Our packing lines load drink cans and their card trays by hand.
We want a bench-top six-axis robot arm, with a can gripper and a suction bar on it, to do that work.

1. Volume: 200 arms a year.
2. It carries 3 kg at the tool flange, tool included. The flange must also stand 90 N downward, for jolts.
3. The flange reaches at least 750 mm from the base axis, and the base turns through at least 300° in all.
4. The base, shoulder and elbow axes each reach at least 180°/s.
5. It returns to a taught point within ±0.1 mm.
6. Without a tool change it handles full cans, 66 mm across and 0.4 kg, taken by one end, and flat trays of 270 × 400 mm and up to 0.3 kg.
7. The tool face follows ISO 9409-1-31.5-4-M5, so that other tools fit.
8. What stands on the table fits in 300 × 250 mm, plugs not counted. We drill the table to suit.
9. Two people lift it into place: at most 32 kg with its tool.
10. An arm taken off for repair goes back on its place within 0.5 mm at the flange, without new teaching.
11. It works indoors, in card dust. No cable or hose may hang outside between the table and the forearm, where stacked cans would catch it.
12. A 220 V servo cabinet stands apart. Air at 5 bar and vacuum arrive in 4 mm tube.
13. If the power fails, the arm holds its pose and still knows its position.
14. The cell is fenced. Hand guiding and contact sensing are not needed.
15. Works cost: aim for 7,000 dollars, without the cabinet.

We are a small machine builder with our own milling and turning. No single tool may cost more than 8,000 dollars, and two fitters build each arm by hand.

**Design reasoning**

**What the reach and the load ask of each joint**

I set the shoulder axis J2 75 mm ahead of the base axis and 330 mm up. The upper arm is 340 mm, the forearm 355 mm, and the flange lies 85 mm beyond the wrist centre. That gives 75 + 340 + 355 + 85 = 855 mm.

The worst pose is stretched level. The payload alone asks 3 × 9.81 × 0.78 = 23 N m of J2. With the arm's own weight added I estimate 77 N m at J2 and 28 N m at J3, still to be tested. With 90 N on the flange J2 sees (77 − 23) + 90 × 0.78 = 124 N m, and J3 (28 − 13) + 90 × 0.44 = 55 N m.

At the wrist, the can jaws lie 205 mm from J5 and 119 mm from J6. All 3 kg there would ask 6.0 and 3.5 N m.

**Where the motors go, and what carries the joints**

| Choice | Taken | Alternative | Why it loses |
|---|---|---|---|
| J2 motor | beside the joint, by belt | in line with the reducer | 68 mm to the seat + 105 mm of motor = 173 mm from the middle; the belted shoulder ends at 102 |
| J2 reducer | bare gear set, 140 N m mean | closed size 25 flat unit | it bears 75 N m mean; the arm asks 77 |
| J2 support | two cheeks, a bearing in each side | one-sided joint | the bare set has no bearing of its own, and one ball bearing cannot hold the 150 N m with which J1 twists the link |
| Links | sand castings | milled from solid | the upper arm needs a block of 338 × 154 × 108 mm, 15 kg, most of it chips |
| Links | sand castings | die castings | a die this large costs far more than 8,000 dollars |

The J2 bearings are 96.5 mm apart, so the J1 peak loads each with 150 / 0.0965 = 1.55 kN.

The cost aim settles the castings. It also favours stock motors on belts, and the same trunnion, motor plate and 6810 bearing at J2 and J3.

**Six drives**

Rated torque is at most motor torque × belt × gear × 0.72. At J2: 1.27 × 1.2 × 100 × 0.72 = 110, set to 105 N m.

| Axis | Asked, N m | Motor | Belt × gear | Rated / peak, N m | Gear bears, mean / peak | Speed |
|---|---|---|---|---|---|---|
| J1 | acceleration only | 400 W | 1.25 × 80 | 70 / 150 | 113 / 178 | 250°/s |
| J2 | 77 | 400 W | 1.2 × 100 | 105 / 150 | 140 / 204 | 220°/s |
| J3 | 28 | 200 W | 1 × 100 | 45 / 80 | 75 / 110 | 250°/s |
| J4 | about 6 | 100 W | 1.6 × 50 | 18 / 35 | 34 / 44 | 330°/s |
| J5 | about 6 | 50 W | 1 × 80 | 9 / 20 | 14 / 30 | 330°/s |
| J6 | 3.5 | 50 W | direct × 50 | 5.5 / 15 | 9 / 23 | 540°/s |

J1, J3 and J4 have closed strain-wave units with crossed-roller outputs. J2, J5 and J6 have bare cup gear sets in parts that we turn. Strain-wave gears have almost no backlash, and belt errors are divided by 50 or more, which suits the ±0.1 mm.

Hard stops back up the controller at J1, J4 and J5.

**Links that hold a motor and stay light**

The upper arm is a hollow column, 82 × 76 mm with 6 mm walls at its waist. Taken as an ellipse it has a section modulus of about 22,800 mm³, so the J2 peak gives 150,000 / 22,800 = 7 MPa, against about 60 MPa that sand-cast A356-T6 bears in fatigue. Strength does not set the wall; stiffness and a sound casting do. Cheeks and hubs are bored after casting.

**Sixteen leads through the middle**

Twelve leads and four air tubes rise through a tube of 26.8 mm bore in J1. They fill about a third of it. Those that go on pass J2 and J3 through hollow trunnions of 42 mm bore. Nine go on through J4, in a 16.8 mm bore. Ties on both sides of each joint leave the loom loose between them. Air and signals come out in a hood on the fork, and only short tubes hang from there to the tool.

**One tool for cans and trays**

Two arms lie on two faces of a six-sided pyramid, so turning the wrist changes the tool. The jaws press with 34 N each. At a friction of 0.5 they hold 34 N, against 12 N for a can at three times its weight. The cups stand 154 mm apart. At 0.8 bar over 19 mm each draws 23 N.

**Materials and processes at 200 a year**

| Pieces | Material | Process, and what it asks |
|---|---|---|
| Pedestal, shoulder, barrel, upper arm, elbow, neck, fork, wrist body | A356 | sand cast, milled; 1.3° draft, 2 mm stock on faces |
| Six side covers in three shapes | ABS | moulded; each shape is used twice, 400 a year; scallops open to the rim |
| Elbow cap, hood, wrist cap, battery cover | PA12 | nylon powder printing; no tool |
| Lid, panel, elbow plate | 5052-H32 | laser, lid bent |
| Motor plates; floor plate and bridges | S235; DC01 | laser, zinc plated; the bridges are bent |
| J6 clamp disc | DC01 | laser, blackened |
| Encoder board | FR4 | circuit board |
| Trunnions, sleeves, cup washers, retainer, tool flange | C45 | turned; trunnion journals ground |
| J1 pointer | C45 | milled |
| Pulleys, J4 flange, J6 housing, cable tubes, input covers | 6061-T6 | turned; pulleys toothed on the mill |
| Base plate, tool parts, index blocks | 6061-T6 | milled |
| Gaskets; jaw pads | foam; NBR | cut from sheet |

Motors, gears, belts, bearings, seals, sockets, fittings, the gripper cylinder and the cup holders are bought.

Sharp edges would cut the hands that build and lift the arm. The base plate, suction post, crossbar and fingers are therefore milled with a 0.5 mm chamfer round both faces. On all other pieces that are machined or laser-cut, the drawings must ask for each edge that a hand can reach to be broken by 0.2 to 0.5 mm with a hand tool, before paint or plating.

**Building it, and getting back in**

1. On a stand, with the pedestal open below, fit the J1 reducer and motor, then the shoulder.
2. Hang the barrel, bolt on the upper arm, then add elbow, forearm and wrist.
3. Thread and tie the loom, fit the panel, then close the covers.
4. Bolt the base plate to the table first, because two of its screws lie under the foot. Set the arm on its dowels, then fit the tool.

The encoder cell lies outside the panel and is changed with the power on.

**Check against the brief**

| Need | Verdict |
|---|---|
| 200 a year | not shown yet: the processes suit it, but the patterns and three moulds are not costed against the 8,000 dollars a tool, nor are the two fitters' hours added up; both must be done before release |
| 3 kg; 90 N | met on the estimate: J2 77 of 105 N m; at 90 N, J2 124 of 150 and J3 55 of 80 N m peak |
| Reach, base turn | met: 855 mm against 750, 340° against 300° |
| 180°/s | met: J2 is slowest at 220°/s, with its motor at 4,400 rpm |
| ±0.1 mm | to be tested |
| Cans | to be tested: a hanging can has 34 N of grip against 12 N, but one held level can also tip in the jaws; work out that moment first, and widen the jaws if they fall short |
| Trays | to be tested: 4.4 N a cup at three times the weight; I estimate that a cup leaves its stem at 7.7 N |
| Tool face | met: four M5 on 31.5 mm, 40 mm rim, 20 mm recess, 5 mm dowel hole |
| Table space | met: 251 × 206 mm of 300 × 250, battery cover included |
| 32 kg | met on the estimate of 28.3 kg; to be weighed |
| Refit | met by the dowels: 0.03 mm of slot play / 116 × 953, the farthest that the flange gets from the round dowel hole, = 0.25 mm of 0.5; after work on a drive, the error of its zero marks adds to this and is still to be worked out |
| Dust | to be tested; side covers have gaskets, all other covers and the panel have none and must get them |
| No outside lines | met up to the fork |
| Cabinet, air | met: 220 V motors, four 4 mm inlets |
| Power failure | six brakes and a cell for the encoders; J2's brake must be rated for at least 77 / 120 = 0.64 N m; holding to be tested |
| Fenced cell | met: no contact sensing is built in |
| 7,000 dollars | not costed; castings, stock motors and shared parts serve it, but quotes must show the sum |

Trade-offs that I accept, apart from the live lead and the last four points, which stay open:

- Lifting at full stretch and full speed takes J2 past 400 W, so only briefly.
- J4 twists the loom by 170° over 205 mm, 830° a metre. That is beyond jacketed torsion cable, so the leads have loose cores and no braid. Some carry 220 V, and a worn one could make the wrist live: before release a sample loom, tied and bent as in the arm, must be turned through ±170° at J4 and ±120° at J5 as often as in the arm's life, and its insulation and earth cores measured. Until one has passed, I count safe power at the wrist as missed: the model has the paths of the leads, but no lead that is proven for this twist.
- The loom is one piece and must be drawn back to change the J1 or J4 belt.
- With the tool's tubes on, J6 stays within half a turn.
- J2 and J3 have no buffers: if the controller fails, link can strike link. Both axes need stops with buffers.

- The J6 clamp disc has only 0.75 mm between its holes and its bore. The pressure of its screws there must be worked out.
- The side covers have sharp inside corners, and only their screws locate them. They need radii and a locating lip before the moulds are cut.
- Only its nut holds the lamp; it needs a lock washer, as thread locker can crack the lamp's polycarbonate.

design.py (build123d, millimetres) builds the pieces and their assembly, and ends with product, the parts list, where each made piece names the folder of its shop programs. Its other words: bodies: what moves as one, the first standing still; joins: how the copies of a body hold; joints: a tree, each at 0 in the pose drawn; stops: copies that meet at the end of a range; couples: gears, screws, belts and cables; springs: their two ends; cables: drawn only; order: each copy with the way it comes from, and how far; show: about six seconds of the product at work; stands: false if it is held, hung or bolted down; mounted: what a wall, door or bench holds; yearly: how many are made in a year; spec: the ratings, loads, sizes and flows of such a product; drives: what moves each axis; tools: tool points with their payload. Part 1 of 5:

FILE: design.py
import math
from collections import defaultdict, namedtuple
from functools import cache

from build123d import *


# ================================================================ Axes
# Each link is drawn in its own frame: x along the link, y toward the belt side, z up.
PLATE_T = 12
J2_OUT, J2_UP = 75, 330
UPPER_ARM, FOREARM, TO_FLANGE = 340, 355, 85
J2_AT, J3_AT, J5_AT = (J2_OUT, J2_UP), (UPPER_ARM, 0), (FOREARM, 0)
POSE = (-19.3, -33.5, 73, -14.5, 93, -16)  # J1 to J6; at 0 the arm stands straight out and level
# The controller keeps the ranges. J2 leans 144 forward of upright, but only 55 back, where the shoulder and its motor lie.
# J1, J4 and J5 meet a hard stop 3 to 4 degrees further on; J2, and J3 folded, end as far short of the next link
RANGES = ((-170, 170), (-145, 54), (-86, 134), (-170, 170), (-120, 120), (-360, 360))

BASE = Pos(0, 0, PLATE_T) * Rot(0, 0, -90)
LINK1 = BASE * Rot(0, 0, POSE[0])
LINK2 = LINK1 * Pos(J2_OUT, 0, J2_UP) * Rot(0, POSE[1], 0)
LINK3 = LINK2 * Pos(UPPER_ARM, 0, 0) * Rot(0, POSE[2], 0)
LINK4 = LINK3 * Rot(POSE[3], 0, 0)
LINK5 = LINK4 * Pos(FOREARM, 0, 0) * Rot(0, POSE[4], 0)
LINK6 = LINK5 * Pos(TO_FLANGE, 0, 0) * Rot(POSE[5], 0, 0)
LINKS = {"pedestal": BASE, "shoulder": LINK1, "upper arm": LINK2, "elbow": LINK3, "forearm": LINK4, "wrist": LINK5, "tool": LINK6}

DRAFT_ANGLE = 1.3
DRAFT = math.tan(math.radians(DRAFT_ANGLE))
STOCK, SPOT = 2, 1.5  # on cast faces that are machined; under a screw's head
GAP = 1.5  # between a cheek and the link that it carries
LEAD_IN = 0.5  # chamfer at the mouth of a bore, and round the faces of a milled plate
SLIP, RUN, GRIP = 0.03, 0.05, 0.015  # off the diameter of a pilot; radial play in a bought unit; on a bearing's ground journal
SMALL_GRIP = 0.005  # k5, on the journals of an input shaft
# Both cheeks of a fork are bored in line. Behind the trunnion's bearing is a gap: at J3, whose unit locates the link, it stays free;
# at J2 and J5 a shim ring, chosen to fit, sets the link's two bearings against each other
FLOAT = 0.5
DOWEL_ROOM = 0.5  # each way, in the slot that takes the second dowel of a pair
MARK_W, MARK_DEPTH = 4, 1.5  # each axis has two slots that a key brings into line, to set its encoder's zero
PITCH = {2.5: 0.45, 3: 0.5, 4: 0.7, 5: 0.8, 6: 1, 8: 1.25}
CLEAR = {2.5: 2.9, 3: 3.4, 4: 4.5, 5: 5.5, 6: 6.6, 8: 9}
HEAD = {2.5: 4.5, 3: 5.5, 4: 7, 5: 8.5, 6: 10, 8: 13}
UP = (Align.CENTER, Align.CENTER, Align.MIN)
WAYS = {"+X": (1, 0, 0), "-X": (-1, 0, 0), "+Y": (0, 1, 0), "-Y": (0, -1, 0), "+Z": (0, 0, 1), "-Z": (0, 0, -1)}
SIDES = {"+Y": 1, "-Y": -1}  # the belt side and the cable side


# ================================================================ Drawing aids
def top(z):
    """Its sketch has x and y."""
    return Plane.XY.offset(z)


def side(y):
    """Its sketch has x and z."""
    return Plane.XZ.offset(-y)


def end(x):
    """Its sketch has y and z."""
    return Plane.YZ.offset(x)


def polar(r, angle, about=(0, 0)):
    return (about[0] + r * math.cos(math.radians(angle)), about[1] + r * math.sin(math.radians(angle)))


def ring(d, count, start=0, about=(0, 0)):
    return [polar(d / 2, start + k * 360 / count, about) for k in range(count)]


def four(u, v, about=(0, 0)):
    return [(about[0] + a * u, about[1] + b * v) for a, b in ((1, 1), (-1, 1), (-1, -1), (1, -1))]


def pairs(*points):
    """Each point, and its mirror image across u."""
    return [(u, way * v) for u, v in points for way in (1, -1)]


def rounded(*points):
    """The corner circles of a polygon (u, v, radius), anticlockwise; a hollow corner gets a negative radius."""
    circles = []
    for before, (u, v, r), after in zip(points[-1:] + points[:-1], points, points[1:] + points[:1]):
        a, b = (Vector(p[0] - u, p[1] - v).normalized() for p in (before, after))
        centre = Vector(u, v) + (a + b) * (r / a.cross(b).length)
        circles.append((centre.X, centre.Y, r if b.cross(a).Z > 0 else -r))
    return circles


def oblong(u0, u1, v0, v1, r):
    return rounded((u0, v0, r), (u1, v0, r), (u1, v1, r), (u0, v1, r))


def square(u, v, r):
    return oblong(-u, u, -v, v, r)


def flipped(circles):
    """The mirror image across u, still anticlockwise."""
    return [(u, -v, r) for u, v, r in circles[::-1]]


def mirrored(*points):
    """A polygon that is symmetric about u, from its upper half."""
    return rounded(*points, *flipped(points))


def upright(*points):
    """A polygon that is symmetric about v, from its right half."""
    return rounded(*points, *[(-u, v, r) for u, v, r in points[::-1]])


def peanut(r0, r1, length, waist, sweep):
    """Two lobes, at 0 and at length along u, and a hollow waist."""
    return [(0, 0, r0), (length / 2, -waist - sweep, -sweep), (length, 0, r1), (length / 2, waist + sweep, -sweep)]


def shrunk(circles, inset):
    return [(u, v, r - inset) for u, v, r in circles]


def turned(circles, angle, about=(0, 0)):
    """The same circles or points, turned by angle and moved to about."""
    return [(*polar(math.hypot(u, v), angle + math.degrees(math.atan2(v, u)), about), *r) for u, v, *r in circles]


def spans(circles):
    """The straight runs of a line that is drawn tight round the circles (u, v, radius)."""
    runs = []
    for (u0, v0, r0), (u1, v1, r1) in zip(circles, circles[1:] + circles[:1]):
        normal = math.degrees(math.atan2(v1 - v0, u1 - u0) - math.acos((r0 - r1) / math.hypot(u1 - u0, v1 - v0)))
        runs.append((Vector(polar(r0, normal, (u0, v0))), Vector(polar(r1, normal, (u1, v1)))))
    return runs


def outline(circles, inset=0):
    """The face inside that line."""
    runs, edges = spans(shrunk(circles, inset)), []
    for (a, b), (c, _) in zip(runs, runs[1:] + runs[:1]):
        edges += [Edge.make_line(a, b), Edge.make_tangent_arc(b, b - a, c)]
    return Face(Wire(edges))


def polygon(points):
    return Face(Wire.make_polygon([Vector(p) for p in points]))


def disc(d, at=(0, 0)):
    return Pos(*at) * Face(Wire.make_circle(d / 2))


def hexagon(flats):
    return polygon(ring(flats / math.cos(math.radians(30)), 6, 30))


def profile(*points):
    """The half section (radius, z) of a round piece, to be revolved about z."""
    return Plane.XZ * polygon(points)


def drafted(circles, y0, y1):
    """Sections of a cast body that has this outline at y1 and grows toward the parting at y = 0."""
    return [side(y) * outline(circles, (abs(y) - abs(y1)) * DRAFT) for y in ((y0, 0, y1) if y0 * y1 < 0 else (y0, y1))]


def flowing(x, wide, high, full):
    """A section across x: half sizes, and how full it is (2 an ellipse, 6 nearly square). Its halves lean in from the parting."""
    edges = []
    for way in (1, -1):
        points = []
        for k in range(17):
            c, s = math.cos(k * math.pi / 16), abs(math.sin(k * math.pi / 16))
            size = (abs(c) ** full + s ** full) ** (-1 / full)
            points.append(Vector(x, way * wide * s * size, way * (high - wide * s * size * DRAFT) * c * size))
        step = (points[1] - points[0]).length
        edges.append(Edge.make_spline(points, [Vector(0, way, -way * DRAFT) * step, Vector(0, -way, -way * DRAFT) * step], parameters=list(range(17)), scale=False))
    return Face(Wire(edges))


# ================================================================ Machined features
# kind: drill, tap, ream, spot (flat bottom), bore (with a lead-in) or moat (without). A seat's z points out of the hole.
Holes = namedtuple("Holes", "kind d depth seats through boss", defaults=[False, 0])  # a boss of this diameter stays in the middle
Pocket = namedtuple("Pocket", "plane depth circles through", defaults=[False])
Facing = namedtuple("Facing", "plane depth circles")  # takes off all that stands over the plane
Slot = namedtuple("Slot", "plane depth width ends")  # as wide as its cutter
Track = namedtuple("Track", "plane depth width radius middle half")  # a slot on an arc, so many degrees to each side of its middle
THROUGH, BREAK_OUT = True, 0.5  # a cutter goes so far past the wall


def seats(way, level, points=((0, 0),)):
    """Places on the face at this level that looks along way; points give the other two coordinates."""
    k = "XYZ".index(way[1])
    return [Plane((*p[:k], level, *p[k:]), z_dir=WAYS[way]).location for p in points]


def on_face(way, level, circles):
    """The plane that looks along way, and the circles as they lie in it."""
    plane = {"X": end, "Y": side, "Z": top}[way[1]](level)
    return (plane, circles) if plane.z_dir == Vector(WAYS[way]) else (plane.reverse(), flipped(circles))


def pocket(way, level, depth, circles, through=False):
    plane, circles = on_face(way, level, circles)
    return Pocket(plane, depth, circles, through)


def facing(way, level, circles, depth=STOCK + 2.5):
    plane, circles = on_face(way, level, circles)
    return Facing(plane, depth, circles)


def mark(way, level, depth, *ends):
    plane, ends = on_face(way, level, [(*p, 0) for p in ends])
    return Slot(plane, depth, MARK_W, [p[:2] for p in ends])


def dowel_seats(d, depth, way, level, points):
    """In a piece that goes over two dowels: a reamed hole locates it, and a slot that points at the hole clocks it."""
    hole, slot = points
    along = (Vector(hole) - Vector(slot)).normalized() * DOWEL_ROOM
    ends = [(slot[0] + s * along.X, slot[1] + s * along.Y, (d + SLIP) / 2) for s in (1, -1)]
    return [Holes("ream", d, depth, seats(way, level, [hole])), pocket(way, level, depth, ends)]


@cache
def hole_shape(kind, d, depth, through, boss):
    r = d / 2
    mouth = [(r + LEAD_IN, 0), (r, -LEAD_IN)] if kind == "bore" else [(r, 0)]
    tip = [(boss / 2, -depth)]
    if kind == "tap" and not through:
        tip = [(r - PITCH[d] / 2, -depth), (r - PITCH[d] / 2, -depth - 2 * PITCH[d]), (0, -depth - 2 * PITCH[d])]
    return Solid.revolve(profile((boss / 2, 0), *mouth, (r, -depth), *tip), 360, Axis.Z)


def track_face(t):
    r, h, angles = t.radius, t.width / 2, (t.middle - t.half, t.middle, t.middle + t.half)
    sides = [[polar(r + way * h, a) for a in angles] for way in (1, -1)]
    ends = [[polar(r + h, a), polar(h, a + turn, polar(r, a)), polar(r - h, a)] for a, turn in ((angles[0], -90), (angles[2], 90))]
    return Face(Wire([Edge.make_three_point_arc(*points) for points in (sides[0], ends[1], sides[1], ends[0])]))


def break_edges(plate):
    """Chamfers the rims of both faces of a plate that is being built, before its holes are cut."""
    levels = plate.edges().group_by(Axis.Z)
    chamfer([*levels[0], *levels[-1]], LEAD_IN)


def machine(*features):
    """Cuts the features from the piece that is being built."""
    for f in features:
        if isinstance(f, Holes):
            add([seat * hole_shape(f.kind, f.d, f.depth, f.through, f.boss) for seat in f.seats], mode=Mode.SUBTRACT)
        elif isinstance(f, (Slot, Track)):
            face = track_face(f) if isinstance(f, Track) else outline([(*p, f.width / 2) for p in f.ends])
            extrude(f.plane * face, -f.depth, dir=f.plane.z_dir, mode=Mode.SUBTRACT)
        else:
            reach = f.depth if isinstance(f, Facing) else -f.depth - BREAK_OUT * f.through
            extrude(f.plane * outline(f.circles), reach, dir=f.plane.z_dir, mode=Mode.SUBTRACT)


# ================================================================ Bought drive units
Motor = namedtuple("Motor", "watts grams length size corner flange pilot pilot_t pcd screw screws shaft shaft_l brake cap step plug")
FRAME_60 = dict(size=60, corner=8, flange=7, pilot=50, pilot_t=3, pcd=70, screw=4, screws=4, shaft=14, shaft_l=30, brake=24, cap=18, step=22, plug=10)
FRAME_40 = dict(size=40, corner=4, flange=5, pilot=30, pilot_t=2.5, pcd=46, screw=3, screws=2, shaft=8, shaft_l=20, brake=18, cap=14, step=13, plug=7)
MOTOR_400, MOTOR_200 = Motor(400, 1500, 105, **FRAME_60), Motor(200, 1150, 88, **FRAME_60)
MOTOR_100, MOTOR_50 = Motor(100, 620, 95, **FRAME_40), Motor(50, 460, 72, **FRAME_40)
SOCKET_DEPTH, PLUG_GRIP = 3, 0.04
LEAD_D, ENCODER_LEAD_D = 4, 3.2
MOTOR_LEADS = {"Motor": LEAD_D, "Encoder": ENCODER_LEAD_D}  # each motor has two plugs of different shape
Key = namedtuple("Key", "width height length")  # DIN 6885 A; its height over the shaft, and its length in a solid input shaft
KEY_5, KEY_2, FLAT_DEPTH = Key(5, 2, 8), Key(2, 0.8, 6), 0.5  # a shaft without a key has a flat

# Strain-wave units with their own crossed roller bearing, for J1, J3 and J4.
# The flange stands on z = 0. A solid unit has its input above it and its output below; a hollow one the other way round.
Reducer = namedtuple("Reducer", "size grams flange flange_t body length output cup pcd count screw out_pcd out_count out_screw out_depth shaft hollow")
ARM_UNIT = Reducer(25, (580, 370, 250), 85, 8, 70, 28, 56, 60, 78, 8, 4, 42, 8, 6, 11, 14, 0)
J1_UNIT = Reducer(25, (610, 1300, 330), 110, 10, 90, 37, 85, 64, 102, 12, 4, 70, 8, 5, 11, 38, 29)
J4_UNIT = Reducer(17, (275, 530, 135), 80, 8, 62, 29, 60, 46, 74, 8, 3, 42, 8, 4, 9, 25, 19)
UNIT_TAIL = 12  # of a hollow unit, below its flange
PILOT_DEPTH = 2  # of each output in the link that it drives
COLLAR_T, COLLAR_W = 2, 5  # of a cable tube, in the output's face

# Bare strain-wave gear sets of the high-torque cup type, for J2, J5 and J6, where no unit of their torque has room.
# The ring stands on z = 0; the cup hangs below it and ends in its boss, at -reach.
GearSet = namedtuple("GearSet", "size grams flange ring_t pilot pilot_t pcd count screw reach cup boss boss_t bore out_pcd out_count out_screw")
SET_25 = GearSet(25, (150, 50, 220), 85, 7, 67, 3, 75, 12, 4, 24, 63, 40, 3, 20, 30, 8, 6)
SET_14 = GearSet(14, (33, 15, 42), 50, 4, 38, 2, 44, 8, 3, 17.5, 35.5, 23, 2.4, 11, 17, 6, 4)
REGISTER_T, CUP_WALL = 1, 0.5  # the pilot on the ring's other face; the cup with its teeth

Seal = namedtuple("Seal", "inner outer width")
J1_SEAL, ARM_SEAL, J4_SEAL, J6_SEAL = Seal(85, 110, 10), Seal(70, 80, 7), Seal(60, 80, 8), Seal(34, 39, 3)
Bearing = namedtuple("Bearing", "name bore outer width shoulder")
BEARING_6810, BEARING_6805, BEARING_6707 = Bearing("6810", 50, 65, 7, 60), Bearing("6805", 25, 37, 7, 33), Bearing("6707", 35, 44, 5, 41)
BEARING_6902, BEARING_6800 = Bearing("6902", 15, 28, 7, 25), Bearing("6800", 10, 19, 5, 17)
BEARING_688, BEARING_684, J6_BEARING = Bearing("688", 8, 16, 5, 14), Bearing("684", 4, 9, 4, 7.8), Bearing("J6", 30, 41, 5, 37.5)
Trunnion = namedtuple("Trunnion", "flange body pcd count screw bearing flange_t cheek bore")
ARM_TRUNNION = Trunnion(ARM_UNIT.flange, ARM_UNIT.body, ARM_UNIT.pcd, ARM_UNIT.count, ARM_UNIT.screw, BEARING_6810, 5, 7.5, 42)
WRIST_TRUNNION = Trunnion(50, 38, 44, 6, 3, BEARING_6805, 4.5, 5.5, 20)

# A gear set in a cheek: a sleeve round the cup carries the link's bearing, so much behind the cup's boss;
# the input shaft runs in a cover on the ring and in the washer that clamps the cup, where a shim ring, chosen to fit,
# leaves it 0.05 to 0.15 of end float. z = 0 is the cheek's seat.
Gearbox = namedtuple("Gearbox", "gears sleeve flange_t behind main upper lower thread")
J2_BOX = Gearbox(SET_25, 68, 4, 3.5, BEARING_6810, BEARING_6902, BEARING_688, 15.5)
J5_BOX = Gearbox(SET_14, 39, 3, 2.5, BEARING_6707, BEARING_6800, BEARING_684, 10)
INPUT_COVER_T, INPUT_SEAT, CUP_WASHER_T, CUP_SPIGOT = 3, 6, 3, 4  # the upper bearing ends at the seat, over the ring

# HTD belts and grooves (ISO 13050): pitch, pitch line above the tips; the belt's tooth, back and width;
# the groove's depth, root and tip radius; the width of the teeth, the collar and its set screw
Belting = namedtuple("Belting", "pitch line tooth tooth_h back width depth root tip face collar grub grub_l")
HTD5, HTD3 = Belting(5, 0.57, 3.05, 2.1, 1.7, 10, 2.2, 1.65, 0.5, 11, 6.5, 4, 4), Belting(3, 0.38, 1.75, 1.2, 1.2, 6, 1.3, 0.95, 0.3, 6.5, 5, 3, 5)
# A pulley on a solid input shaft has no collar: its nose is drawn against a shoulder by a screw and washer in a recess
EndScrew = namedtuple("EndScrew", "d length washer washer_t recess nose")
END_M6, END_M3, NOSE_T = EndScrew(6, 12, 18, 1.6, 5, 18), EndScrew(3, 8, 12, 1, 3, 12.5), 1.5
Pulley = namedtuple("Pulley", "belting teeth bore key end", defaults=[None, None])
PULLEY_20, PULLEY_32, PULLEY_25 = Pulley(HTD5, 20, 14, KEY_5), Pulley(HTD5, 32, 14, KEY_5), Pulley(HTD3, 25, 8)
PULLEY_J1, PULLEY_J4 = Pulley(HTD5, 40, J1_UNIT.shaft, KEY_5), Pulley(HTD3, 40, J4_UNIT.shaft)
PULLEY_J2, PULLEY_J3, PULLEY_J5 = Pulley(HTD5, 24, 14, KEY_5, END_M6), Pulley(HTD5, 20, 14, KEY_5, END_M6), Pulley(HTD3, 25, 8, KEY_2, END_M3)
FLANGE_T, FLANGE_H = 1, 2  # a pulley has one flange or collar; the two of a belt face each other

# One belt stage: motor, its pulley, the reducer's pulley, centres, belt length, where the teeth begin over the motor's face
# and over the reducer's seat, and how the motor is turned on its plate
Stage = namedtuple("Stage", "motor small large centres belt rise level turn")
J1_STAGE = Stage(MOTOR_400, PULLEY_32, PULLEY_J1, 64.7, 310, 14.5, -31.5, 90)
J2_STAGE = Stage(MOTOR_400, PULLEY_20, PULLEY_J2, 97.5, 305, 22.5, 18.5, 90)
J3_STAGE = Stage(MOTOR_200, PULLEY_20, PULLEY_J3, 140, 380, 17, 13, 180)
J4_STAGE = Stage(MOTOR_100, PULLEY_25, PULLEY_J4, 40.6, 180, 8, -24, 180)
J5_STAGE = Stage(MOTOR_50, PULLEY_25, PULLEY_J5, 127.5, 330, 14.5, 14.5, 270)
LARGE_PLATE_T, SMALL_PLATE_T = 4, 3
TAKE_UP = 1  # each way, in the slots of a motor plate


def tip_radius(pulley):
    return pulley.teeth * pulley.belting.pitch / math.tau - pulley.belting.line


def motor_bolts(motor):
    return ring(motor.pcd, motor.screws, 45)


def flange_bolts(unit, about=(0, 0)):
    return ring(unit.pcd, unit.count, 0 if unit is SET_25 else 180 / unit.count, about)


def output_bolts(unit):
    return ring(unit.out_pcd, unit.out_count)


def box_levels(box):
    """The face of the cup's boss, and the two faces of the link's bearing."""
    face = box.flange_t - box.gears.reach
    return face, face - box.behind, face - box.behind - box.main.width


def box_mouth(box):
    """The link's bore round the sleeve."""
    return max(box.sleeve + 2, box.main.outer + 3)


def cheek_cuts(way, at, cheek, wall, rim, trunnion, half, cover_screws, cover_screw, box=None):
    """One cheek of a fork: the pocket under its cover, and the seat of the reducer or the trunnion."""
    s, seat = SIDES[way], half + GAP + trunnion.cheek
    bore, bolted = (box.sleeve, box.gears) if box and s > 0 else (trunnion.body, trunnion)
    return [
        facing(way, s * rim, shrunk(cheek, -14)),
        pocket(way, s * rim, rim - seat, shrunk(cheek, wall)),
        Holes("bore", bore, trunnion.cheek, seats(way, s * seat, [at]), THROUGH),
        Holes("tap", bolted.screw, trunnion.cheek, seats(way, s * seat, flange_bolts(bolted, at)), THROUGH),
        Holes("tap", cover_screw, 7, seats(way, s * rim, cover_screws)),
    ]


def hub_cuts(half, bearing, far_wall, face):
    """The link that hangs in a fork: its two faces, and the seat of the trunnion's bearing."""
    return [
        *[facing(way, s * half, face) for way, s in SIDES.items()],
        Holes("bore", bearing.outer, bearing.width + FLOAT, seats("-Y", -half)),
        Holes("bore", bearing.shoulder, far_wall - bearing.width - FLOAT, seats("-Y", bearing.width + FLOAT - half), THROUGH),
    ]


def boss_cuts(box, half, seat):
    """The belt side of a link with a gear set: the cup is screwed to a boss, and the bearing is pressed into a moat round it."""
    g, (face, upper, lower) = box.gears, (seat + z for z in box_levels(box))
    return [
        Holes("bore", box_mouth(box), half - face, seats("+Y", half)),
        Holes("moat", box_mouth(box), face - upper, seats("+Y", face), boss=g.boss),
        Holes("bore", box.main.outer - GRIP, upper - lower, seats("+Y", upper), boss=g.boss),
        Holes("moat", box.main.shoulder, 1, seats("+Y", lower), boss=g.boss),
        Holes("bore", g.bore, CUP_SPIGOT + 1, seats("+Y", face)),
        Holes("tap", g.out_screw, box.thread, seats("+Y", face, output_bolts(g))),
    ]


# ================================================================ Base plate and pedestal
BASE_PLATE = oblong(-138, 102, -103, 103, 2)
TABLE_BOLTS, TABLE_SINK = pairs((-123, 78), (30, 78)), 6.5  # the plate is bolted down before the arm is set on it; the front two lie under the foot
FOOT, FOOT_T, FOOT_SEAT = oblong(-70, 90, -90, 90, 13), 25, 23.5
FOOT_BOLTS, FOOT_DOWELS = four(64, 75, (9, 0)), pairs((79, 58))
COLUMN_R, COLUMN_TOP, COLLAR_R, COLLAR_TOP = 79.5, 180, 61.5, 192
PEDESTAL_WALL = 6
REAR_BOX, REAR_TOP = oblong(-128, -20, -63, 63, 12), 165
DECK_Z, J1_SEAT = 150, 160
FLOOR_PLATE = mirrored((79, 45, 8), (45, 79, 8), (-30, 79, 8), (-62, 59, 6), (-122, 59, 6))
FLOOR_RECESS, FLOOR_T, FLOOR_SCREWS = 4.5, 2, pairs((57, 57), (-40, 66))
PANEL_X, PANEL_T, PANEL_Z, PANEL_WALL = -124, 3, 81, 10.5
PANEL, PANEL_WINDOW = square(47, 73, 5), square(35, 67, 4)
PANEL_SCREWS = [(y, PANEL_Z + z) for y in (-41, 41) for z in (-58, 0, 58)]
J1_MOTOR_X, J1_MOTOR_Z = -J1_STAGE.centres, 114
J1_LEDGE_Z, J1_LEDGE_T, J1_PLATE_BOLTS = J1_MOTOR_Z + LARGE_PLATE_T, 10, four(12, 42)
EARTH_Z, EARTH_INSIDE = 132, (-93, 43)  # the inner earth point, under a ledge
EARTH_SEAT = Pos(-88, 63 - EARTH_Z * DRAFT, EARTH_Z) * Rot(DRAFT_ANGLE - 90, 0, 0)
J1_PIN_X, J1_PIN_D, J1_PIN_L, J1_PIN_SUNK = -66.5, 8, 30, 16.5  # the hard stop of J1, behind the collar
J1_MARK_X, J1_MARK_Z = 74, COLUMN_TOP + 2

PEDESTAL_CUTS = [
    facing("-Z", 0, oblong(-132, 94, -94, 94, 5)),
    pocket("-Z", 0, FLOOR_RECESS, shrunk(FLOOR_PLATE, -0.5)),
    *[facing("-Z", J1_LEDGE_Z, turned(square(36, 11, 10.5), 0, (J1_MOTOR_X, y)), STOCK + 1) for y in (-41.5, 41.5)],
    Holes("tap", 4, 8, seats("-Z", FLOOR_RECESS, FLOOR_SCREWS)),
    *dowel_seats(6, 9, "-Z", 0, FOOT_DOWELS),
    Holes("drill", CLEAR[8], FOOT_T, seats("-Z", 0, FOOT_BOLTS), THROUGH),
    Holes("tap", 5, J1_LEDGE_T, seats("-Z", J1_LEDGE_Z, turned(J1_PLATE_BOLTS, 0, (J1_MOTOR_X, 0))), THROUGH),
    Holes("tap", 4, J1_LEDGE_T, seats("-Z", J1_LEDGE_Z, [EARTH_INSIDE]), THROUGH),
    facing("+Z", COLLAR_TOP, square(64, 64, 60)),
    Holes("bore", J1_UNIT.flange, COLLAR_TOP - J1_SEAT, seats("+Z", COLLAR_TOP)),
    Holes("bore", J1_UNIT.body, J1_SEAT - DECK_Z, seats("+Z", J1_SEAT), THROUGH),
    Holes("tap", J1_UNIT.screw, J1_SEAT - DECK_Z, seats("+Z", J1_SEAT, flange_bolts(J1_UNIT)), THROUGH),
    Holes("spot", J1_PIN_D + 0.5, 2.5, seats("+Z", COLUMN_TOP + 2.5, [(J1_PIN_X, 0)])),
    Holes("ream", J1_PIN_D, J1_PIN_SUNK, seats("+Z", COLUMN_TOP, [(J1_PIN_X, 0)])),
    mark("+Z", J1_MARK_Z, MARK_DEPTH, (COLLAR_R + 5, 0), (J1_MARK_X + 2, 0)),
    Holes("spot", 18, FOOT_T - FOOT_SEAT, seats("+Z", FOOT_T, FOOT_BOLTS)),
    pocket("-X", PANEL_X - 4, 4, turned(shrunk(PANEL, -1), 0, (0, PANEL_Z))),
    pocket("-X", PANEL_X, PANEL_WALL, turned(PANEL_WINDOW, 0, (0, PANEL_Z)), THROUGH),
    Holes("tap", 4, PANEL_WALL, seats("-X", PANEL_X, PANEL_SCREWS), THROUGH),
    Holes("tap", 4, PEDESTAL_WALL + 0.5, [EARTH_SEAT], THROUGH),
]


def make_base_plate():
    with BuildPart() as plate:
        extrude(outline(BASE_PLATE), -PLATE_T)
        break_edges(plate)
        machine(*BASE_PLATE_CUTS)
    return plate.part


BASE_PLATE_CUTS = [
    Holes("tap", 8, PLATE_T, seats("+Z", 0, FOOT_BOLTS), THROUGH),
    Holes("ream", 6, 8, seats("+Z", 0, FOOT_DOWELS)),
    Holes("drill", CLEAR[6], PLATE_T, seats("+Z", 0, TABLE_BOLTS), THROUGH),
    Holes("spot", 11, TABLE_SINK, seats("+Z", 0, TABLE_BOLTS)),
]


@cache
def pedestal_skin():
    with BuildPart() as skin:
        loft([top(z) * outline(FOOT, z * DRAFT) for z in (-STOCK, FOOT_T)], ruled=True)
        fillet(skin.edges().group_by(Axis.Z)[-1], 3)
        with BuildPart() as box:
            loft([top(z) * outline(REAR_BOX, z * DRAFT) for z in (-STOCK, REAR_TOP)], ruled=True)
            fillet(box.edges().group_by(Axis.Z)[-1], 7)
        with BuildSketch(Plane.XZ) as column:
            root, shoulder, collar = (COLUMN_R - FOOT_T * DRAFT, FOOT_T - 0.2), (COLUMN_R - COLUMN_TOP * DRAFT, COLUMN_TOP), (COLLAR_R + 0.5, COLUMN_TOP)
            Polygon((0, 9), (COLUMN_R + 6, 9), (COLUMN_R + 5.5, root[1]), root, shoulder, collar, (COLLAR_R, COLLAR_TOP + STOCK), (0, COLLAR_TOP + STOCK), align=None)
            for corner, radius in ((root, 6), (shoulder, 4), (collar, 2.5)):
                fillet(column.vertices().sort_by_distance(corner)[0], radius)
        revolve()
        loft([top(z) * outline(oblong(56, J1_MARK_X, -9, 9, 3), inset) for z, inset in ((COLUMN_TOP - 5, 0), (J1_MARK_Z, 0.5))], ruled=True)  # zero mark of J1
    return skin.part


@cache
def pedestal_room():
    with BuildPart() as room:
        inner = COLUMN_R - PEDESTAL_WALL
        with Locations((0, 0, -STOCK)):
            Cone(inner, inner - DECK_Z * DRAFT, DECK_Z + STOCK, align=UP)
        loft([top(z) * outline(oblong(-117, -20, -57, 57, 10), z * DRAFT) for z in (-STOCK, DECK_Z)], ruled=True)
        loft([top(z) * outline(oblong(-113, -82, -52, 52, 8), inset) for z, inset in ((DECK_Z, 0), (REAR_TOP - PEDESTAL_WALL, 3))], ruled=True)
        revolve(Plane.XZ * outline(rounded((COLLAR_R, DECK_Z - 5, 1), (inner - 3.3, DECK_Z - 5, 1), (inner - 4, COLUMN_TOP - 7, 3), (COLLAR_R + 0.5, COLUMN_TOP - 7, 3))))
        extrude(top(DECK_Z + 5) * outline([(J1_PIN_X + 8, 0, 9), (J1_PIN_X - 3, 0, 9)]), COLUMN_TOP - DECK_Z, mode=Mode.SUBTRACT)  # boss for the stop pin
        for y0, y1, back in ((34, 70, 34), (-70, -34, 21)):  # ledges for the motor plate and the earth point
            extrude(top(J1_LEDGE_Z - STOCK) * outline(oblong(J1_MOTOR_X - back, J1_MOTOR_X + 21, y0, y1, 4)), J1_LEDGE_T + STOCK, mode=Mode.SUBTRACT)
    return room.part


def make_pedestal():
    with BuildPart() as pedestal:
        add(pedestal_skin())
        add(pedestal_room(), mode=Mode.SUBTRACT)
        machine(*PEDESTAL_CUTS)
    return pedestal.part


def make_floor_plate():
    with BuildPart() as plate:
        extrude(outline(FLOOR_PLATE), FLOOR_T)
        machine(Holes("drill", CLEAR[4], FLOOR_T, seats("+Z", FLOOR_T, FLOOR_SCREWS)))
    return plate.part


# The encoder board stands on the back of the panel
BOARD, BOARD_V, BOARD_T, SPACER_D, SPACER_H = square(33, 21, 3), -27, 1.6, 4.2, 8
BOARD_HOLES = four(28.5, 17)
ENCODER_HEADERS = [(u, v) for u in (24, -24) for v in (-8, 0, 8)]
TRUNK_HEADER, CELL_HEADER, HEADER_H = (0, 16), (0, -16), 8


def make_encoder_board():
    with BuildPart() as board:
        extrude(outline(BOARD), BOARD_T)
        machine(Holes("drill", 3.2, BOARD_T, seats("+Z", BOARD_T, BOARD_HOLES)))
    return board.part


# The encoders' cell lies outside the panel under its own cover, and is changed with the power on. Drawn from the cell's middle
CELL_V, CELL_D, CELL_L, CELL_Z = -40, 14.5, 50.5, 11  # IEC R6
HOLDER_L, HOLDER_W, HOLDER_H, HOLDER_FLOOR, HOLDER_SCREWS = 58, 17, 14, 1.5, [(-15, 0), (15, 0)]
GROMMET_AT, GROMMET_D = (0, -15), 6.5
CELL_COVER, CELL_COVER_H, CELL_COVER_LIP, CELL_COVER_SCREWS = oblong(-35, 35, -23, 13, 5), 22, 4, [(-29, -16), (29, -16)]


def make_battery_cover():
    with BuildPart() as room:
        extrude(outline(CELL_COVER, COVER_WALL), CELL_COVER_H - COVER_WALL)
        extrude([outline([(u, v, 5.5), (1.4 * u, 1.4 * v, 12)]) for u, v in CELL_COVER_SCREWS], CELL_COVER_H, dir=(0, 0, 1), mode=Mode.SUBTRACT)
    with BuildPart() as cover:
        extrude(outline(CELL_COVER), CELL_COVER_H)
        fillet(cover.edges().group_by(Axis.Z)[-1], 2)
        add(room.part, mode=Mode.SUBTRACT)
        machine(Holes("drill", CLEAR[3], CELL_COVER_LIP, seats("-Z", 0, CELL_COVER_SCREWS)), Holes("spot", 6.5, CELL_COVER_H - CELL_COVER_LIP, seats("+Z", CELL_COVER_H, CELL_COVER_SCREWS)))
    return cover.part


# The panel is drawn from inside: u is the robot's y, v is up from the panel's middle
POWER_SOCKET, ENCODER_SOCKET, SIGNAL_SOCKET = 36, 20, 16  # thread diameters: no plug fits another's socket
POWER_AT, ENCODER_AT, SIGNAL_AT = (11, 42), (-21, 21), (-23, 54)
AIR_INLETS = [(u, 3) for u in (-10, 2, 14, 26)]
PANEL_HOLES = [
    (CLEAR[4], turned(PANEL_SCREWS, 0, (0, -PANEL_Z))),
    *[(d + 0.3, [at]) for d, at in ((POWER_SOCKET, POWER_AT), (ENCODER_SOCKET, ENCODER_AT), (SIGNAL_SOCKET, SIGNAL_AT))],
    (CLEAR[5], AIR_INLETS),
    (GROMMET_D, turned([GROMMET_AT], 0, (0, CELL_V))),
]
PANEL_CUTS = [
    Holes("ream", SPACER_D, PANEL_T, seats("+Z", PANEL_T, turned(BOARD_HOLES, 0, (0, BOARD_V))), THROUGH),
    Holes("tap", 3, PANEL_T, seats("+Z", PANEL_T, turned(HOLDER_SCREWS + CELL_COVER_SCREWS, 0, (0, CELL_V))), THROUGH),
]


def make_connector_panel():
    with BuildPart() as panel:
        extrude(outline(PANEL), PANEL_T)
        machine(*[Holes("drill", d, PANEL_T, seats("+Z", PANEL_T, points)) for d, points in PANEL_HOLES], *PANEL_CUTS)
    return panel.part


# ================================================================ Covers
# Outline, height of the upright wall, height in all, how far the crown lies inside the rim, screws (u, v, way out), screw size
Cover = namedtuple("Cover", "circles wall_h height bevel screws screw")
COVER_WALL, COVER_LIP = 2.5, 3.5
GASKET_T, GASKET_GAP = 1.5, 1  # foam, squeezed by a third when the cover's feet meet the rim
CHEEK_R, CHEEK_WALL = 50, 7


def lobed_cover(r, length, waist, sweep, wall_h, height, bevel):
    screws = [(*polar(lobe - CHEEK_WALL / 2, a, (u, 0)), a) for lobe, u, angles in ((CHEEK_R, 0, (90, 180, 270)), (r, length, (-90, 0, 90))) for a in angles]
    return Cover(peanut(CHEEK_R, r, length, waist, sweep), wall_h, height, bevel, screws, 3)


def cover_points(cover):
    return [s[:2] for s in cover.screws]


def scallop(cover, u, v, out, z, more=0):
    """A screw head lies in each; it opens to the rim, and widens toward the crown."""
    r = HEAD[cover.screw] / 2 + 0.4 + (z - COVER_LIP) * DRAFT + more
    return top(z) * outline(turned([(0, 0, r), (14, 0, r + 0.5)], out, (u, v)))


def cover_room(cover):
    circles, wall_h, height, bevel, screws, _ = cover
    slope = math.hypot(bevel, height - wall_h) / (height - wall_h)
    knee = wall_h + COVER_WALL * (1 - slope) * (height - wall_h) / bevel
    crown = COVER_WALL * slope + bevel * (1 - COVER_WALL / (height - wall_h))
    with BuildPart() as room:
        loft([top(z) * outline(circles, inset) for z, inset in ((0, COVER_WALL), (knee, COVER_WALL + 0.2), (height - COVER_WALL, crown))], ruled=True)
        for screw in screws:
            loft([scallop(cover, *screw, z, 1.8) for z in (-1, height)], ruled=True, mode=Mode.SUBTRACT)
    return room.part


def cover_body(cover):
    circles, wall_h, height, bevel, screws, _ = cover
    with BuildPart() as body:
        loft([top(z) * outline(circles, inset) for z, inset in ((0, 0), (wall_h, 0.2), (height, bevel))], ruled=True)
        fillet([e for e in body.edges() if e.bounding_box().size.Z < 0.01 and e.center().Z > 1], 3)
        for screw in screws:
            loft([scallop(cover, *screw, z) for z in (COVER_LIP, height + 1)], ruled=True, mode=Mode.SUBTRACT)
    return body.part


def foot_places(cover):
    """On either side of each screw, along the rim."""
    return [ring(2 * CLEAR[cover.screw], 2, out + 90, (u, v)) for u, v, out in cover.screws]


def cover_feet(cover):
    r = CLEAR[cover.screw] / 2 - 0.4
    return [Pos(*p, -GASKET_GAP) * Solid.make_cone(r, r + 0.1, GASKET_GAP) for pair in foot_places(cover) for p in pair]


def cover_shell(cover):
    with BuildPart() as shell:
        add(cover_body(cover))
        add(cover_room(cover), mode=Mode.SUBTRACT)
        add(cover_feet(cover))
        machine(Holes("drill", CLEAR[cover.screw], COVER_LIP, seats("+Z", COVER_LIP, cover_points(cover))))
    return shell.part


def gasket(cover, width):
    with BuildPart() as sheet:
        extrude(outline(cover.circles), GASKET_T)
        extrude(outline(cover.circles, width), GASKET_T, mode=Mode.SUBTRACT)
        extrude([outline([(*p, CLEAR[cover.screw] / 2) for p in pair]) for pair in foot_places(cover)], GASKET_T, dir=(0, 0, 1), mode=Mode.SUBTRACT)
    return sheet.part


def cheek_place(way, y, about=(0, 0), angle=0):
    """A place on a cheek: z out of it, x along the belt."""
    along = polar(1, angle)
    return Plane((about[0], SIDES[way] * y, about[1]), (along[0], 0, along[1]), WAYS[way]).location


# ================================================================ Index blocks, which show the zero of J2, J3 and J4
INDEX_R, INDEX_L, INDEX_W, INDEX_H = 50.5, 22, 8, 3
INDEX_SCREWS = [(-6, 0), (6, 0)]
INDEX_CUTS = [Holes("drill", CLEAR[3], INDEX_H + 1, seats("+Z", INDEX_H, INDEX_SCREWS), THROUGH)]
INDEX_MARK = mark("+Z", INDEX_H, MARK_DEPTH, (0, -INDEX_W), (0, INDEX_W))
INDEX_SIDE = rounded((-INDEX_L / 2, -6, 1), (INDEX_L / 2, -6, 1), (INDEX_L / 2, INDEX_H, 1), (-INDEX_L / 2, INDEX_H, 1))


def index_face():
    return (side(0) * (outline(INDEX_SIDE) - disc(2 * INDEX_R, (0, -INDEX_R)))).face()


@cache
def make_index_block():
    with BuildPart() as block:
        extrude(index_face(), INDEX_W / 2, both=True)
        machine(*INDEX_CUTS, INDEX_MARK)
    return block.part


def mark_beside_index(half, angle):
    """In the face of the link that turns past a block."""
    return mark("+Y", half, MARK_DEPTH, polar(INDEX_R + 2, angle), polar(INDEX_R + 4, angle))


def index_on_cheek(at, angle, half, rim):
    y = half + GAP + INDEX_W / 2
    return Pos(at[0], y, at[1]) * Rot(0, 90 - angle, 0) * Pos(0, 0, CHEEK_R + (rim + STOCK - y) * DRAFT) * Rot(-DRAFT_ANGLE, 0, 0)


def index_holes(*places):
    return Holes("tap", 3, 6, [place * Pos(*p) for place in places for p in INDEX_SCREWS])


def cheek_lug(angle, about):
    return turned(rounded((44, -13, 2), (58, -7, 3), (58, 5, 3), (44, 13, 2)), angle, about)


# Bridges to which the loom is tied, under the covers of the cable side
LOOM_PITCH, LOOM_HEIGHT = 4.2, 19  # between cables; over the floor of the pocket
BRIDGE_T, BRIDGE_W, BRIDGE_SPAN, BRIDGE_L = 1.5, 10, 17.5, 30.5
BRIDGE_H = LOOM_HEIGHT - LOOM_PITCH - 2.3
BRIDGE_SCREWS = [(0, -25.5), (0, 25.5)]
TIE_W, TIE_T, TIE_HALF = 3.6, 1, 11.5
BRIDGE_SLOTS = [[(way * TIE_W / 2, y, 0.9) for way in (-1, 1)] for y in (-TIE_HALF - TIE_T / 2, TIE_HALF + TIE_T / 2)]
BRIDGE_HOOP = oblong(-TIE_HALF, TIE_HALF, BRIDGE_H - BRIDGE_T, LOOM_HEIGHT + LOOM_PITCH + 2.3, 0.5)
PAIR_HOOP = oblong(-TIE_HALF, TIE_HALF, BRIDGE_H - BRIDGE_T, BRIDGE_H + LEAD_D, 0.5)  # in the fork, for the two leads of J6

# Well before J1, and on both sides of J4, the loom is tied to a screwed pillar
PILLAR_D, PILLAR_L, FOREARM_PILLAR_L, PILLAR_STUD, PILLAR_TIE = 7, 55, 90, 6, 5  # the tie lies so far from its end
J1_PILLAR, J4_PILLAR = 17, 13.5  # how far it stands from each axis
J1_HOOP = [(-J1_PILLAR, 0, PILLAR_D / 2), *[(u * LOOM_PITCH, v * LOOM_PITCH, 2.4) for u, v in ((-2, -1), (2, -1), (2, 1), (1, 2), (-2, 1))]]
J4_HOOP = [(0, -J4_PILLAR, PILLAR_D / 2), *[(u * LOOM_PITCH, v * LOOM_PITCH, 2.4) for u, v in ((1, -1), (1, 1), (-1, 1), (-1, -1))]]


def make_cable_bridge():
    t, span, high = BRIDGE_T, BRIDGE_SPAN, BRIDGE_H
    outer = upright((50, -20, 1), (50, t, 1), (span + t, t, t), (span + t, high, 2 * t))
    inner = upright((60, -30, 1), (60, 0, 1), (span, 0, 2 * t), (span, high - t, t))
    with BuildPart() as bridge:
        extrude(end(0) * outline(outer), BRIDGE_W / 2, both=True)
        extrude(end(0) * outline(inner), BRIDGE_W, both=True, mode=Mode.SUBTRACT)
        Box(2 * BRIDGE_W, 2 * BRIDGE_L, 3 * high, mode=Mode.INTERSECT)
        extrude([outline(slot) for slot in BRIDGE_SLOTS], high, dir=(0, 0, 1), mode=Mode.SUBTRACT)
        machine(Holes("drill", CLEAR[3], t, seats("+Z", t, BRIDGE_SCREWS)))
    return bridge.part


def make_loom_tie(hoop):
    with BuildPart() as tie:
        extrude(end(0) * outline(hoop, -TIE_T), TIE_W / 2, both=True)
        extrude(end(0) * outline(hoop), TIE_W, both=True, mode=Mode.SUBTRACT)
    return tie.part


# ================================================================ Shoulder
SHOULDER_Z, SHOULDER_TOP, SHOULDER_HALF, SHOULDER_RIM = 195, 307, 62, 80
SHOULDER_BACK, SHOULDER_FRONT, SHOULDER_KNEE = -54, 63, 19  # the top slopes down at 45 degrees from the knee
SHOULDER_FLOOR = 205
BARREL_HALF = 59
J2_BELT_ANGLE = 224
SHOULDER_COVER = lobed_cover(CHEEK_R, 96, 43, 90, 9, 21, 10)
SHOULDER_CHEEK = turned(SHOULDER_COVER.circles, J2_BELT_ANGLE, J2_AT)
SHOULDER_BODY = rounded((SHOULDER_BACK, SHOULDER_Z - STOCK, 2), (SHOULDER_FRONT, SHOULDER_Z - STOCK, 2), (SHOULDER_FRONT, SHOULDER_TOP + SHOULDER_KNEE - SHOULDER_FRONT, 5), (SHOULDER_KNEE, SHOULDER_TOP, 5), (SHOULDER_BACK, SHOULDER_TOP, 6))
SHOULDER_INSIDE = rounded((-48, SHOULDER_FLOOR, 4), (57, SHOULDER_FLOOR, 4), (57, 261, 5), (17, 301, 5), (-48, 301, 5))
SHOULDER_OPENING = oblong(-42, 42, -44, 44, 8)
J2_SEAT = BARREL_HALF + GAP + ARM_TRUNNION.cheek
MOTOR_SINK = 4  # of the J2 and J3 motors' faces, below the reducer's seat
J2_MOTOR_AT = polar(J2_STAGE.centres, J2_BELT_ANGLE, J2_AT)
SHOULDER_LOOM_WINDOW, J2_BRIDGE = (4, 259, 38), 52
ARM_PLATE_BOLTS = four(6, 35)
ARM_PLATE = [(23, 22.5, 7.5), (0, 5, 35), (-23, 22.5, 7.5), (-23, -22.5, 7.5), (0, -5, 35), (23, -22.5, 7.5)]
LID_T, LID_HALF, LID_BACK, LID_APRON, LID_BEND = 1.5, 57, -49, 44, 2
LID_SCREWS = pairs((-42, 51), (-6, 51))
LID_PAD = rounded((SHOULDER_BACK + 1, SHOULDER_TOP - 9, 1), (SHOULDER_FRONT - 2, 255, 1), (SHOULDER_FRONT - 1, 266.5, 1), (SHOULDER_KNEE + 0.5, SHOULDER_TOP + 1.7, 5), (SHOULDER_BACK + 1, SHOULDER_TOP + 1.7, 5))
SLOPE = Plane((SHOULDER_KNEE, 0, SHOULDER_TOP), (1, 0, -1), (1, 0, 1))
# The pointer is drawn from its front, z toward the shoulder. It is also the dog of J1's stop: a rib on its back meets the pin
POINTER_Z, POINTER_SUNK, POINTER_W, POINTER_H, POINTER_FRONT_T, RIB_W = 200, 2, 26, 32, 2.5, 7
POINTER_T = J1_MARK_X - SHOULDER_FRONT + POINTER_SUNK
POINTER = square(POINTER_W / 2, POINTER_H / 2, 3)
POINTER_SCREWS, POINTER_SINK = four(7, 4.5, (0, 6.5)), 3.2
J2_INDEX_ANGLE, J2_ZERO = 5, -30  # the marks of J2 are in line at this angle
J2_INDEX = index_on_cheek(J2_AT, J2_INDEX_ANGLE, BARREL_HALF, SHOULDER_RIM)

def motor_seat_cuts(seat, at, angle, wall):
    """The sunk seat of a 60 mm motor's plate, and the window for the motor."""
    return [
        pocket("+Y", seat, MOTOR_SINK, turned(shrunk(ARM_PLATE, -TAKE_UP), angle, at)),
        pocket("+Y", seat - MOTOR_SINK, wall, turned(square(31, 30.6, 8.5), angle, at), THROUGH),
        Holes("tap", 4, wall, seats("+Y", seat - MOTOR_SINK, turned(ARM_PLATE_BOLTS, angle, at)), THROUGH),
    ]


SHOULDER_CUTS = [
    facing("-Z", SHOULDER_Z, oblong(-58, 68, -65, 65, 3)),
    Holes("bore", J1_UNIT.output, PILOT_DEPTH, seats("-Z", SHOULDER_Z)),
    Holes("bore", 34, SHOULDER_FLOOR - SHOULDER_Z - PILOT_DEPTH, seats("-Z", SHOULDER_Z + PILOT_DEPTH), THROUGH),
    Holes("drill", CLEAR[5], SHOULDER_FLOOR - SHOULDER_Z - PILOT_DEPTH, seats("-Z", SHOULDER_Z + PILOT_DEPTH, output_bolts(J1_UNIT)), THROUGH),
    *[cut for way in SIDES for cut in cheek_cuts(way, J2_AT, SHOULDER_CHEEK, CHEEK_WALL, SHOULDER_RIM, ARM_TRUNNION, BARREL_HALF, turned(cover_points(SHOULDER_COVER), J2_BELT_ANGLE, J2_AT), 3, J2_BOX)],
    *motor_seat_cuts(J2_SEAT, J2_MOTOR_AT, J2_BELT_ANGLE, 8),
    Holes("tap", 3, ARM_TRUNNION.cheek, seats("-Y", -J2_SEAT, turned([(J2_BRIDGE, v) for _, v in BRIDGE_SCREWS], J2_BELT_ANGLE, J2_AT)), THROUGH),
    facing("+Z", SHOULDER_TOP, oblong(-66, 32, -58, 58, 10)),
    Holes("spot", 10, SPOT, seats("+Z", SHOULDER_FLOOR, output_bolts(J1_UNIT))),
    Holes("tap", 3, 6, seats("+Z", SHOULDER_TOP, LID_SCREWS), THROUGH),
    Facing(SLOPE, STOCK + 2, oblong(-12, 76, -58, 58, 10)),
    facing("+X", SHOULDER_FRONT, oblong(-16, 16, 185, 219, 5)),
    pocket("+X", SHOULDER_FRONT, POINTER_SUNK, turned(shrunk(POINTER, -SLIP), 0, (0, POINTER_Z))),
    Holes("tap", 3, 7, seats("+X", SHOULDER_FRONT - POINTER_SUNK, turned(POINTER_SCREWS, 0, (0, POINTER_Z)))),
    index_holes(J2_INDEX),
]


@cache
def shoulder_body():
    with BuildPart() as body:
        loft(drafted(SHOULDER_BODY, -SHOULDER_HALF, SHOULDER_HALF), ruled=True)
        for s in SIDES.values():  # bevelled front corners, which run out under the cheeks
            x, y = SHOULDER_FRONT + 4, SHOULDER_HALF + 4
            loft([top(z) * polygon([(x, s * (y - cut)), (x, s * y), (x - cut, s * y)]) for z, cut in ((190, 22), (232, 22), (252, 5))], ruled=True, mode=Mode.SUBTRACT)
    return body.part


@cache
def shoulder_skin():
    with BuildPart() as skin:
        add(shoulder_body())
        loft(drafted(LID_PAD, -LID_HALF, LID_HALF), ruled=True)
        for s in SIDES.values():
            loft(drafted(SHOULDER_CHEEK, s * (BARREL_HALF + GAP), s * (SHOULDER_RIM + STOCK)), ruled=True)
            loft([side(s * y) * outline(oblong(*box, 6)) for y, box in ((SHOULDER_HALF - 1, (-53, 47, 197, 250)), (SHOULDER_RIM - 8, (-26, 28, 222, 246)))], ruled=True)
        loft(drafted(cheek_lug(-50, J2_AT), BARREL_HALF + GAP, 72), ruled=True)
    return skin.part


@cache
def shoulder_room():
    with BuildPart() as room:
        extrude(side(0) * outline(SHOULDER_INSIDE), 56, both=True)
        extrude(top(200) * outline(mirrored((62, 41, 5), (42, 61, 5), (-60, 61, 5))), 110, mode=Mode.INTERSECT)
        extrude(top(255) * outline(SHOULDER_OPENING), 55)
        extrude(side(J2_SEAT - MOTOR_SINK - 6) * disc(12, polar(MOTOR_400.pcd / 2, J2_BELT_ANGLE - 135, J2_MOTOR_AT)), 20)  # the top screw of the motor slides here
        extrude(end(SHOULDER_FRONT - 12) * outline(oblong(-15, 15, 195, 219, 4)), 10, mode=Mode.SUBTRACT)  # pad for the pointer's screws
        x, z, r = SHOULDER_LOOM_WINDOW
        extrude(side(-50) * disc(2 * r, (x, z)), J2_SEAT + STOCK + 1 - 50)
    return room.part


def make_shoulder():
    with BuildPart() as shoulder:
        add(shoulder_skin())
        add(shoulder_room(), mode=Mode.SUBTRACT)
        machine(*SHOULDER_CUTS)
    return shoulder.part


def make_shoulder_lid():
    """Drawn from the knee of the shoulder's top."""
    back, (x, z) = LID_BACK - SHOULDER_KNEE, polar(LID_APRON, -45)
    inner = rounded((back - 9, -60, 1), (x + 20, -60, 1), (x + 20, z - 20, 1), (0, 0, LID_BEND), (back - 9, 0, 1))
    with BuildPart() as lid:
        extrude(side(0) * outline(inner, -LID_T), LID_HALF, both=True)
        extrude(side(0) * outline(inner), LID_HALF, both=True, mode=Mode.SUBTRACT)
        extrude(side(0) * polygon([(back, 9), (back, -9), (x - 5, z - 5), (x + 20, z + 20), (x + 20, 9)]), LID_HALF, both=True, mode=Mode.INTERSECT)
        machine(Holes("drill", CLEAR[3], LID_T, seats("+Z", LID_T, turned(LID_SCREWS, 0, (-SHOULDER_KNEE, 0)))))
    return lid.part


def make_j1_pointer():
    with BuildPart() as pointer:
        extrude(outline(POINTER), POINTER_T)
        machine(*POINTER_CUTS)
    return pointer.part


POINTER_STEP = SHOULDER_Z - POINTER_Z - 0.5
POINTER_CUTS = [
    pocket("+Z", POINTER_T, POINTER_SUNK, oblong(-20, 20, -22, POINTER_STEP, 4)),
    *[pocket("+Z", POINTER_T - POINTER_SUNK, POINTER_T - POINTER_SUNK - POINTER_FRONT_T, oblong(u0, u1, -22, POINTER_STEP, 2.5)) for u0, u1 in ((-20, -RIB_W / 2), (RIB_W / 2, 20))],
    Holes("drill", CLEAR[3], POINTER_T, seats("+Z", POINTER_T, POINTER_SCREWS), THROUGH),
    Holes("spot", 6, POINTER_SINK, seats("-Z", 0, POINTER_SCREWS)),
    mark("-Z", 0, MARK_DEPTH, (0, 0), (0, -POINTER_H / 2 - 1)),
]


@cache
def make_shoulder_cover():
    return cover_shell(SHOULDER_COVER)


@cache
def make_shoulder_gasket():
    return gasket(SHOULDER_COVER, CHEEK_WALL)


# ================================================================ Barrel and upper arm
BARREL_R, PAD_X, PAD_HIGH = 50, 52, 44
BARREL = [(0, 0, BARREL_R), (PAD_X, 2 - PAD_HIGH, 2), (PAD_X, PAD_HIGH - 2, 2)]
BARREL_WEB_Y, BARREL_FAR_WALL, LOOM_HOLE = 29, 14, 46
ARM_SEAT, ARM_BOLTS, ARM_DOWELS = 62, four(50, 34), [(0, -35), (0, 35)]
COLUMN_ROWS = [(60, 58, 44.5, 4.5), (77, 52, 43.5, 3), (94, 46, 41, 2.5), (111, 42, 39, 2.4), (128, 41, 38, 2.4), (145, 41, 38, 2.4), (162, 41, 38, 2.4)]
COLUMN_INSIDE = [(47, 44, 27, 2), (77, 42, 32, 2.1), (106, 37, 33, 2.3), (135, 35, 32, 2.4), (164, 35, 32, 2.4)]
ARM_BODY_X, ARM_FLOOR_X, ARM_HIGH, ARM_RIM = 144, 236, 43, 77
ELBOW_HALF = 54
ARM_COVER = lobed_cover(48, J3_STAGE.centres, 42.5, 200, 4.5, 17, 16)
ARM_CHEEK = turned(ARM_COVER.circles, 180, J3_AT)
J3_SEAT = ELBOW_HALF + GAP + ARM_TRUNNION.cheek
J3_MOTOR_AT = (UPPER_ARM - J3_STAGE.centres, 0)
J3_BRIDGE = 72
J3_INDEX_ANGLE = -33
J3_INDEX = index_on_cheek(J3_AT, J3_INDEX_ANGLE, ELBOW_HALF, ARM_RIM)
ARM_SCALLOP = rounded((ARM_SEAT, 24, 3), (72, 24, 3), (96, 50, 3), (ARM_SEAT, 50, 3))

BARREL_CUTS = [
    *hub_cuts(BARREL_HALF, BEARING_6810, BARREL_FAR_WALL, oblong(-54, 57, -54, 54, 3)),
    *boss_cuts(J2_BOX, BARREL_HALF, J2_SEAT),
    mark_beside_index(BARREL_HALF, J2_INDEX_ANGLE + J2_ZERO),
    facing("+X", PAD_X, square(62, 48, 3)),
    Holes("tap", 8, 17, seats("+X", PAD_X, ARM_BOLTS)),
    Holes("ream", 6, 8, seats("+X", PAD_X, ARM_DOWELS)),
]
UPPER_ARM_CUTS = [
    facing("-X", PAD_X, square(62, 48, 3)),
    *[pocket(way, s * BARREL_HALF, 16.5, notch) for way, s in SIDES.items() for notch in (ARM_SCALLOP, flipped(ARM_SCALLOP))],
    Holes("drill", CLEAR[8], ARM_SEAT - PAD_X, seats("-X", PAD_X, ARM_BOLTS), THROUGH),
    *dowel_seats(6, 9, "-X", PAD_X, ARM_DOWELS),
    *[cut for way in SIDES for cut in cheek_cuts(way, J3_AT, ARM_CHEEK, CHEEK_WALL, ARM_RIM, ARM_TRUNNION, ELBOW_HALF, turned(cover_points(ARM_COVER), 180, J3_AT), 3)],
    *motor_seat_cuts(J3_SEAT, J3_MOTOR_AT, 180, 8),
    Holes("tap", 3, ARM_TRUNNION.cheek, seats("-Y", -J3_SEAT, turned(BRIDGE_SCREWS, 0, (UPPER_ARM - J3_BRIDGE, 0))), THROUGH),
    index_holes(J3_INDEX),
    Holes("drill", 2, 4, [index_on_cheek(J3_AT, 0, ELBOW_HALF, ARM_RIM)]),
]


@cache
def barrel_skin():
    with BuildPart() as skin:
        loft(drafted(BARREL, -BARREL_HALF - STOCK, BARREL_HALF + STOCK), ruled=True)
    return skin.part


@cache
def barrel_room():
    with BuildPart() as room:
        extrude(side(BARREL_WEB_Y) * disc(2 * BARREL_R - 12), BARREL_WEB_Y + BARREL_HALF - BARREL_FAR_WALL)
        fillet(room.edges().filter_by(GeomType.CIRCLE), 4)
        extrude(end(0) * disc(LOOM_HOLE), PAD_X + 5)
    return room.part


def make_barrel():
    with BuildPart() as barrel:
        add(barrel_skin())
        add(barrel_room(), mode=Mode.SUBTRACT)
        machine(*BARREL_CUTS)
    return barrel.part


@cache
def upper_arm_body():
    """The box that holds the J3 motor; its square shoulders round off toward the cheeks."""
    with BuildPart() as body:
        levels = ((-72, 158, 38), (-55, ARM_BODY_X, 6), (0, ARM_BODY_X, 6), (55, ARM_BODY_X, 6), (72, 158, 38))
        loft([side(y) * outline(mirrored((ARM_FLOOR_X, 27, 6), (222, ARM_HIGH, 6), (x, ARM_HIGH, corner)), (abs(y) - 72) * DRAFT) for y, x, corner in levels], ruled=True)
    return body.part


@cache
def upper_arm_skin():
    with BuildPart() as skin:
        loft(drafted(oblong(PAD_X - STOCK, ARM_SEAT + 1, -PAD_HIGH, PAD_HIGH, 2), -BARREL_HALF, BARREL_HALF), ruled=True)
        loft([flowing(*row) for row in COLUMN_ROWS])
        add(upper_arm_body())
        for s in SIDES.values():
            loft(drafted(ARM_CHEEK, s * (ELBOW_HALF + GAP), s * (ARM_RIM + STOCK)), ruled=True)
            loft(drafted(cheek_lug(-105, J3_AT), s * (ELBOW_HALF + GAP), s * 70), ruled=True)
    return skin.part


@cache
def upper_arm_room():
    with BuildPart() as room:
        extrude(side(0) * outline(mirrored((ARM_FLOOR_X - 4.5, 25, 5), (220, ARM_HIGH - 5, 5), (ARM_BODY_X + 5, ARM_HIGH - 5, 8))), 51, both=True)
        loft([flowing(*row) for row in COLUMN_INSIDE])
        extrude(side(-45) * disc(68, (J3_MOTOR_AT[0] - 4, 0)), J3_SEAT + STOCK + 1 - 45)  # the loom's window
    return room.part


def make_upper_arm():
    with BuildPart() as arm:
        add(upper_arm_skin())
        add(upper_arm_room(), mode=Mode.SUBTRACT)
        machine(*UPPER_ARM_CUTS)
    return arm.part


@cache
def make_upper_arm_cover():
    return cover_shell(ARM_COVER)


@cache
def make_upper_arm_gasket():
    return gasket(ARM_COVER, CHEEK_WALL)


# ================================================================ Elbow
ELBOW_TOP, ELBOW_BOTTOM, ELBOW_BACK, ELBOW_FRONT = 54, -68, -45, 52
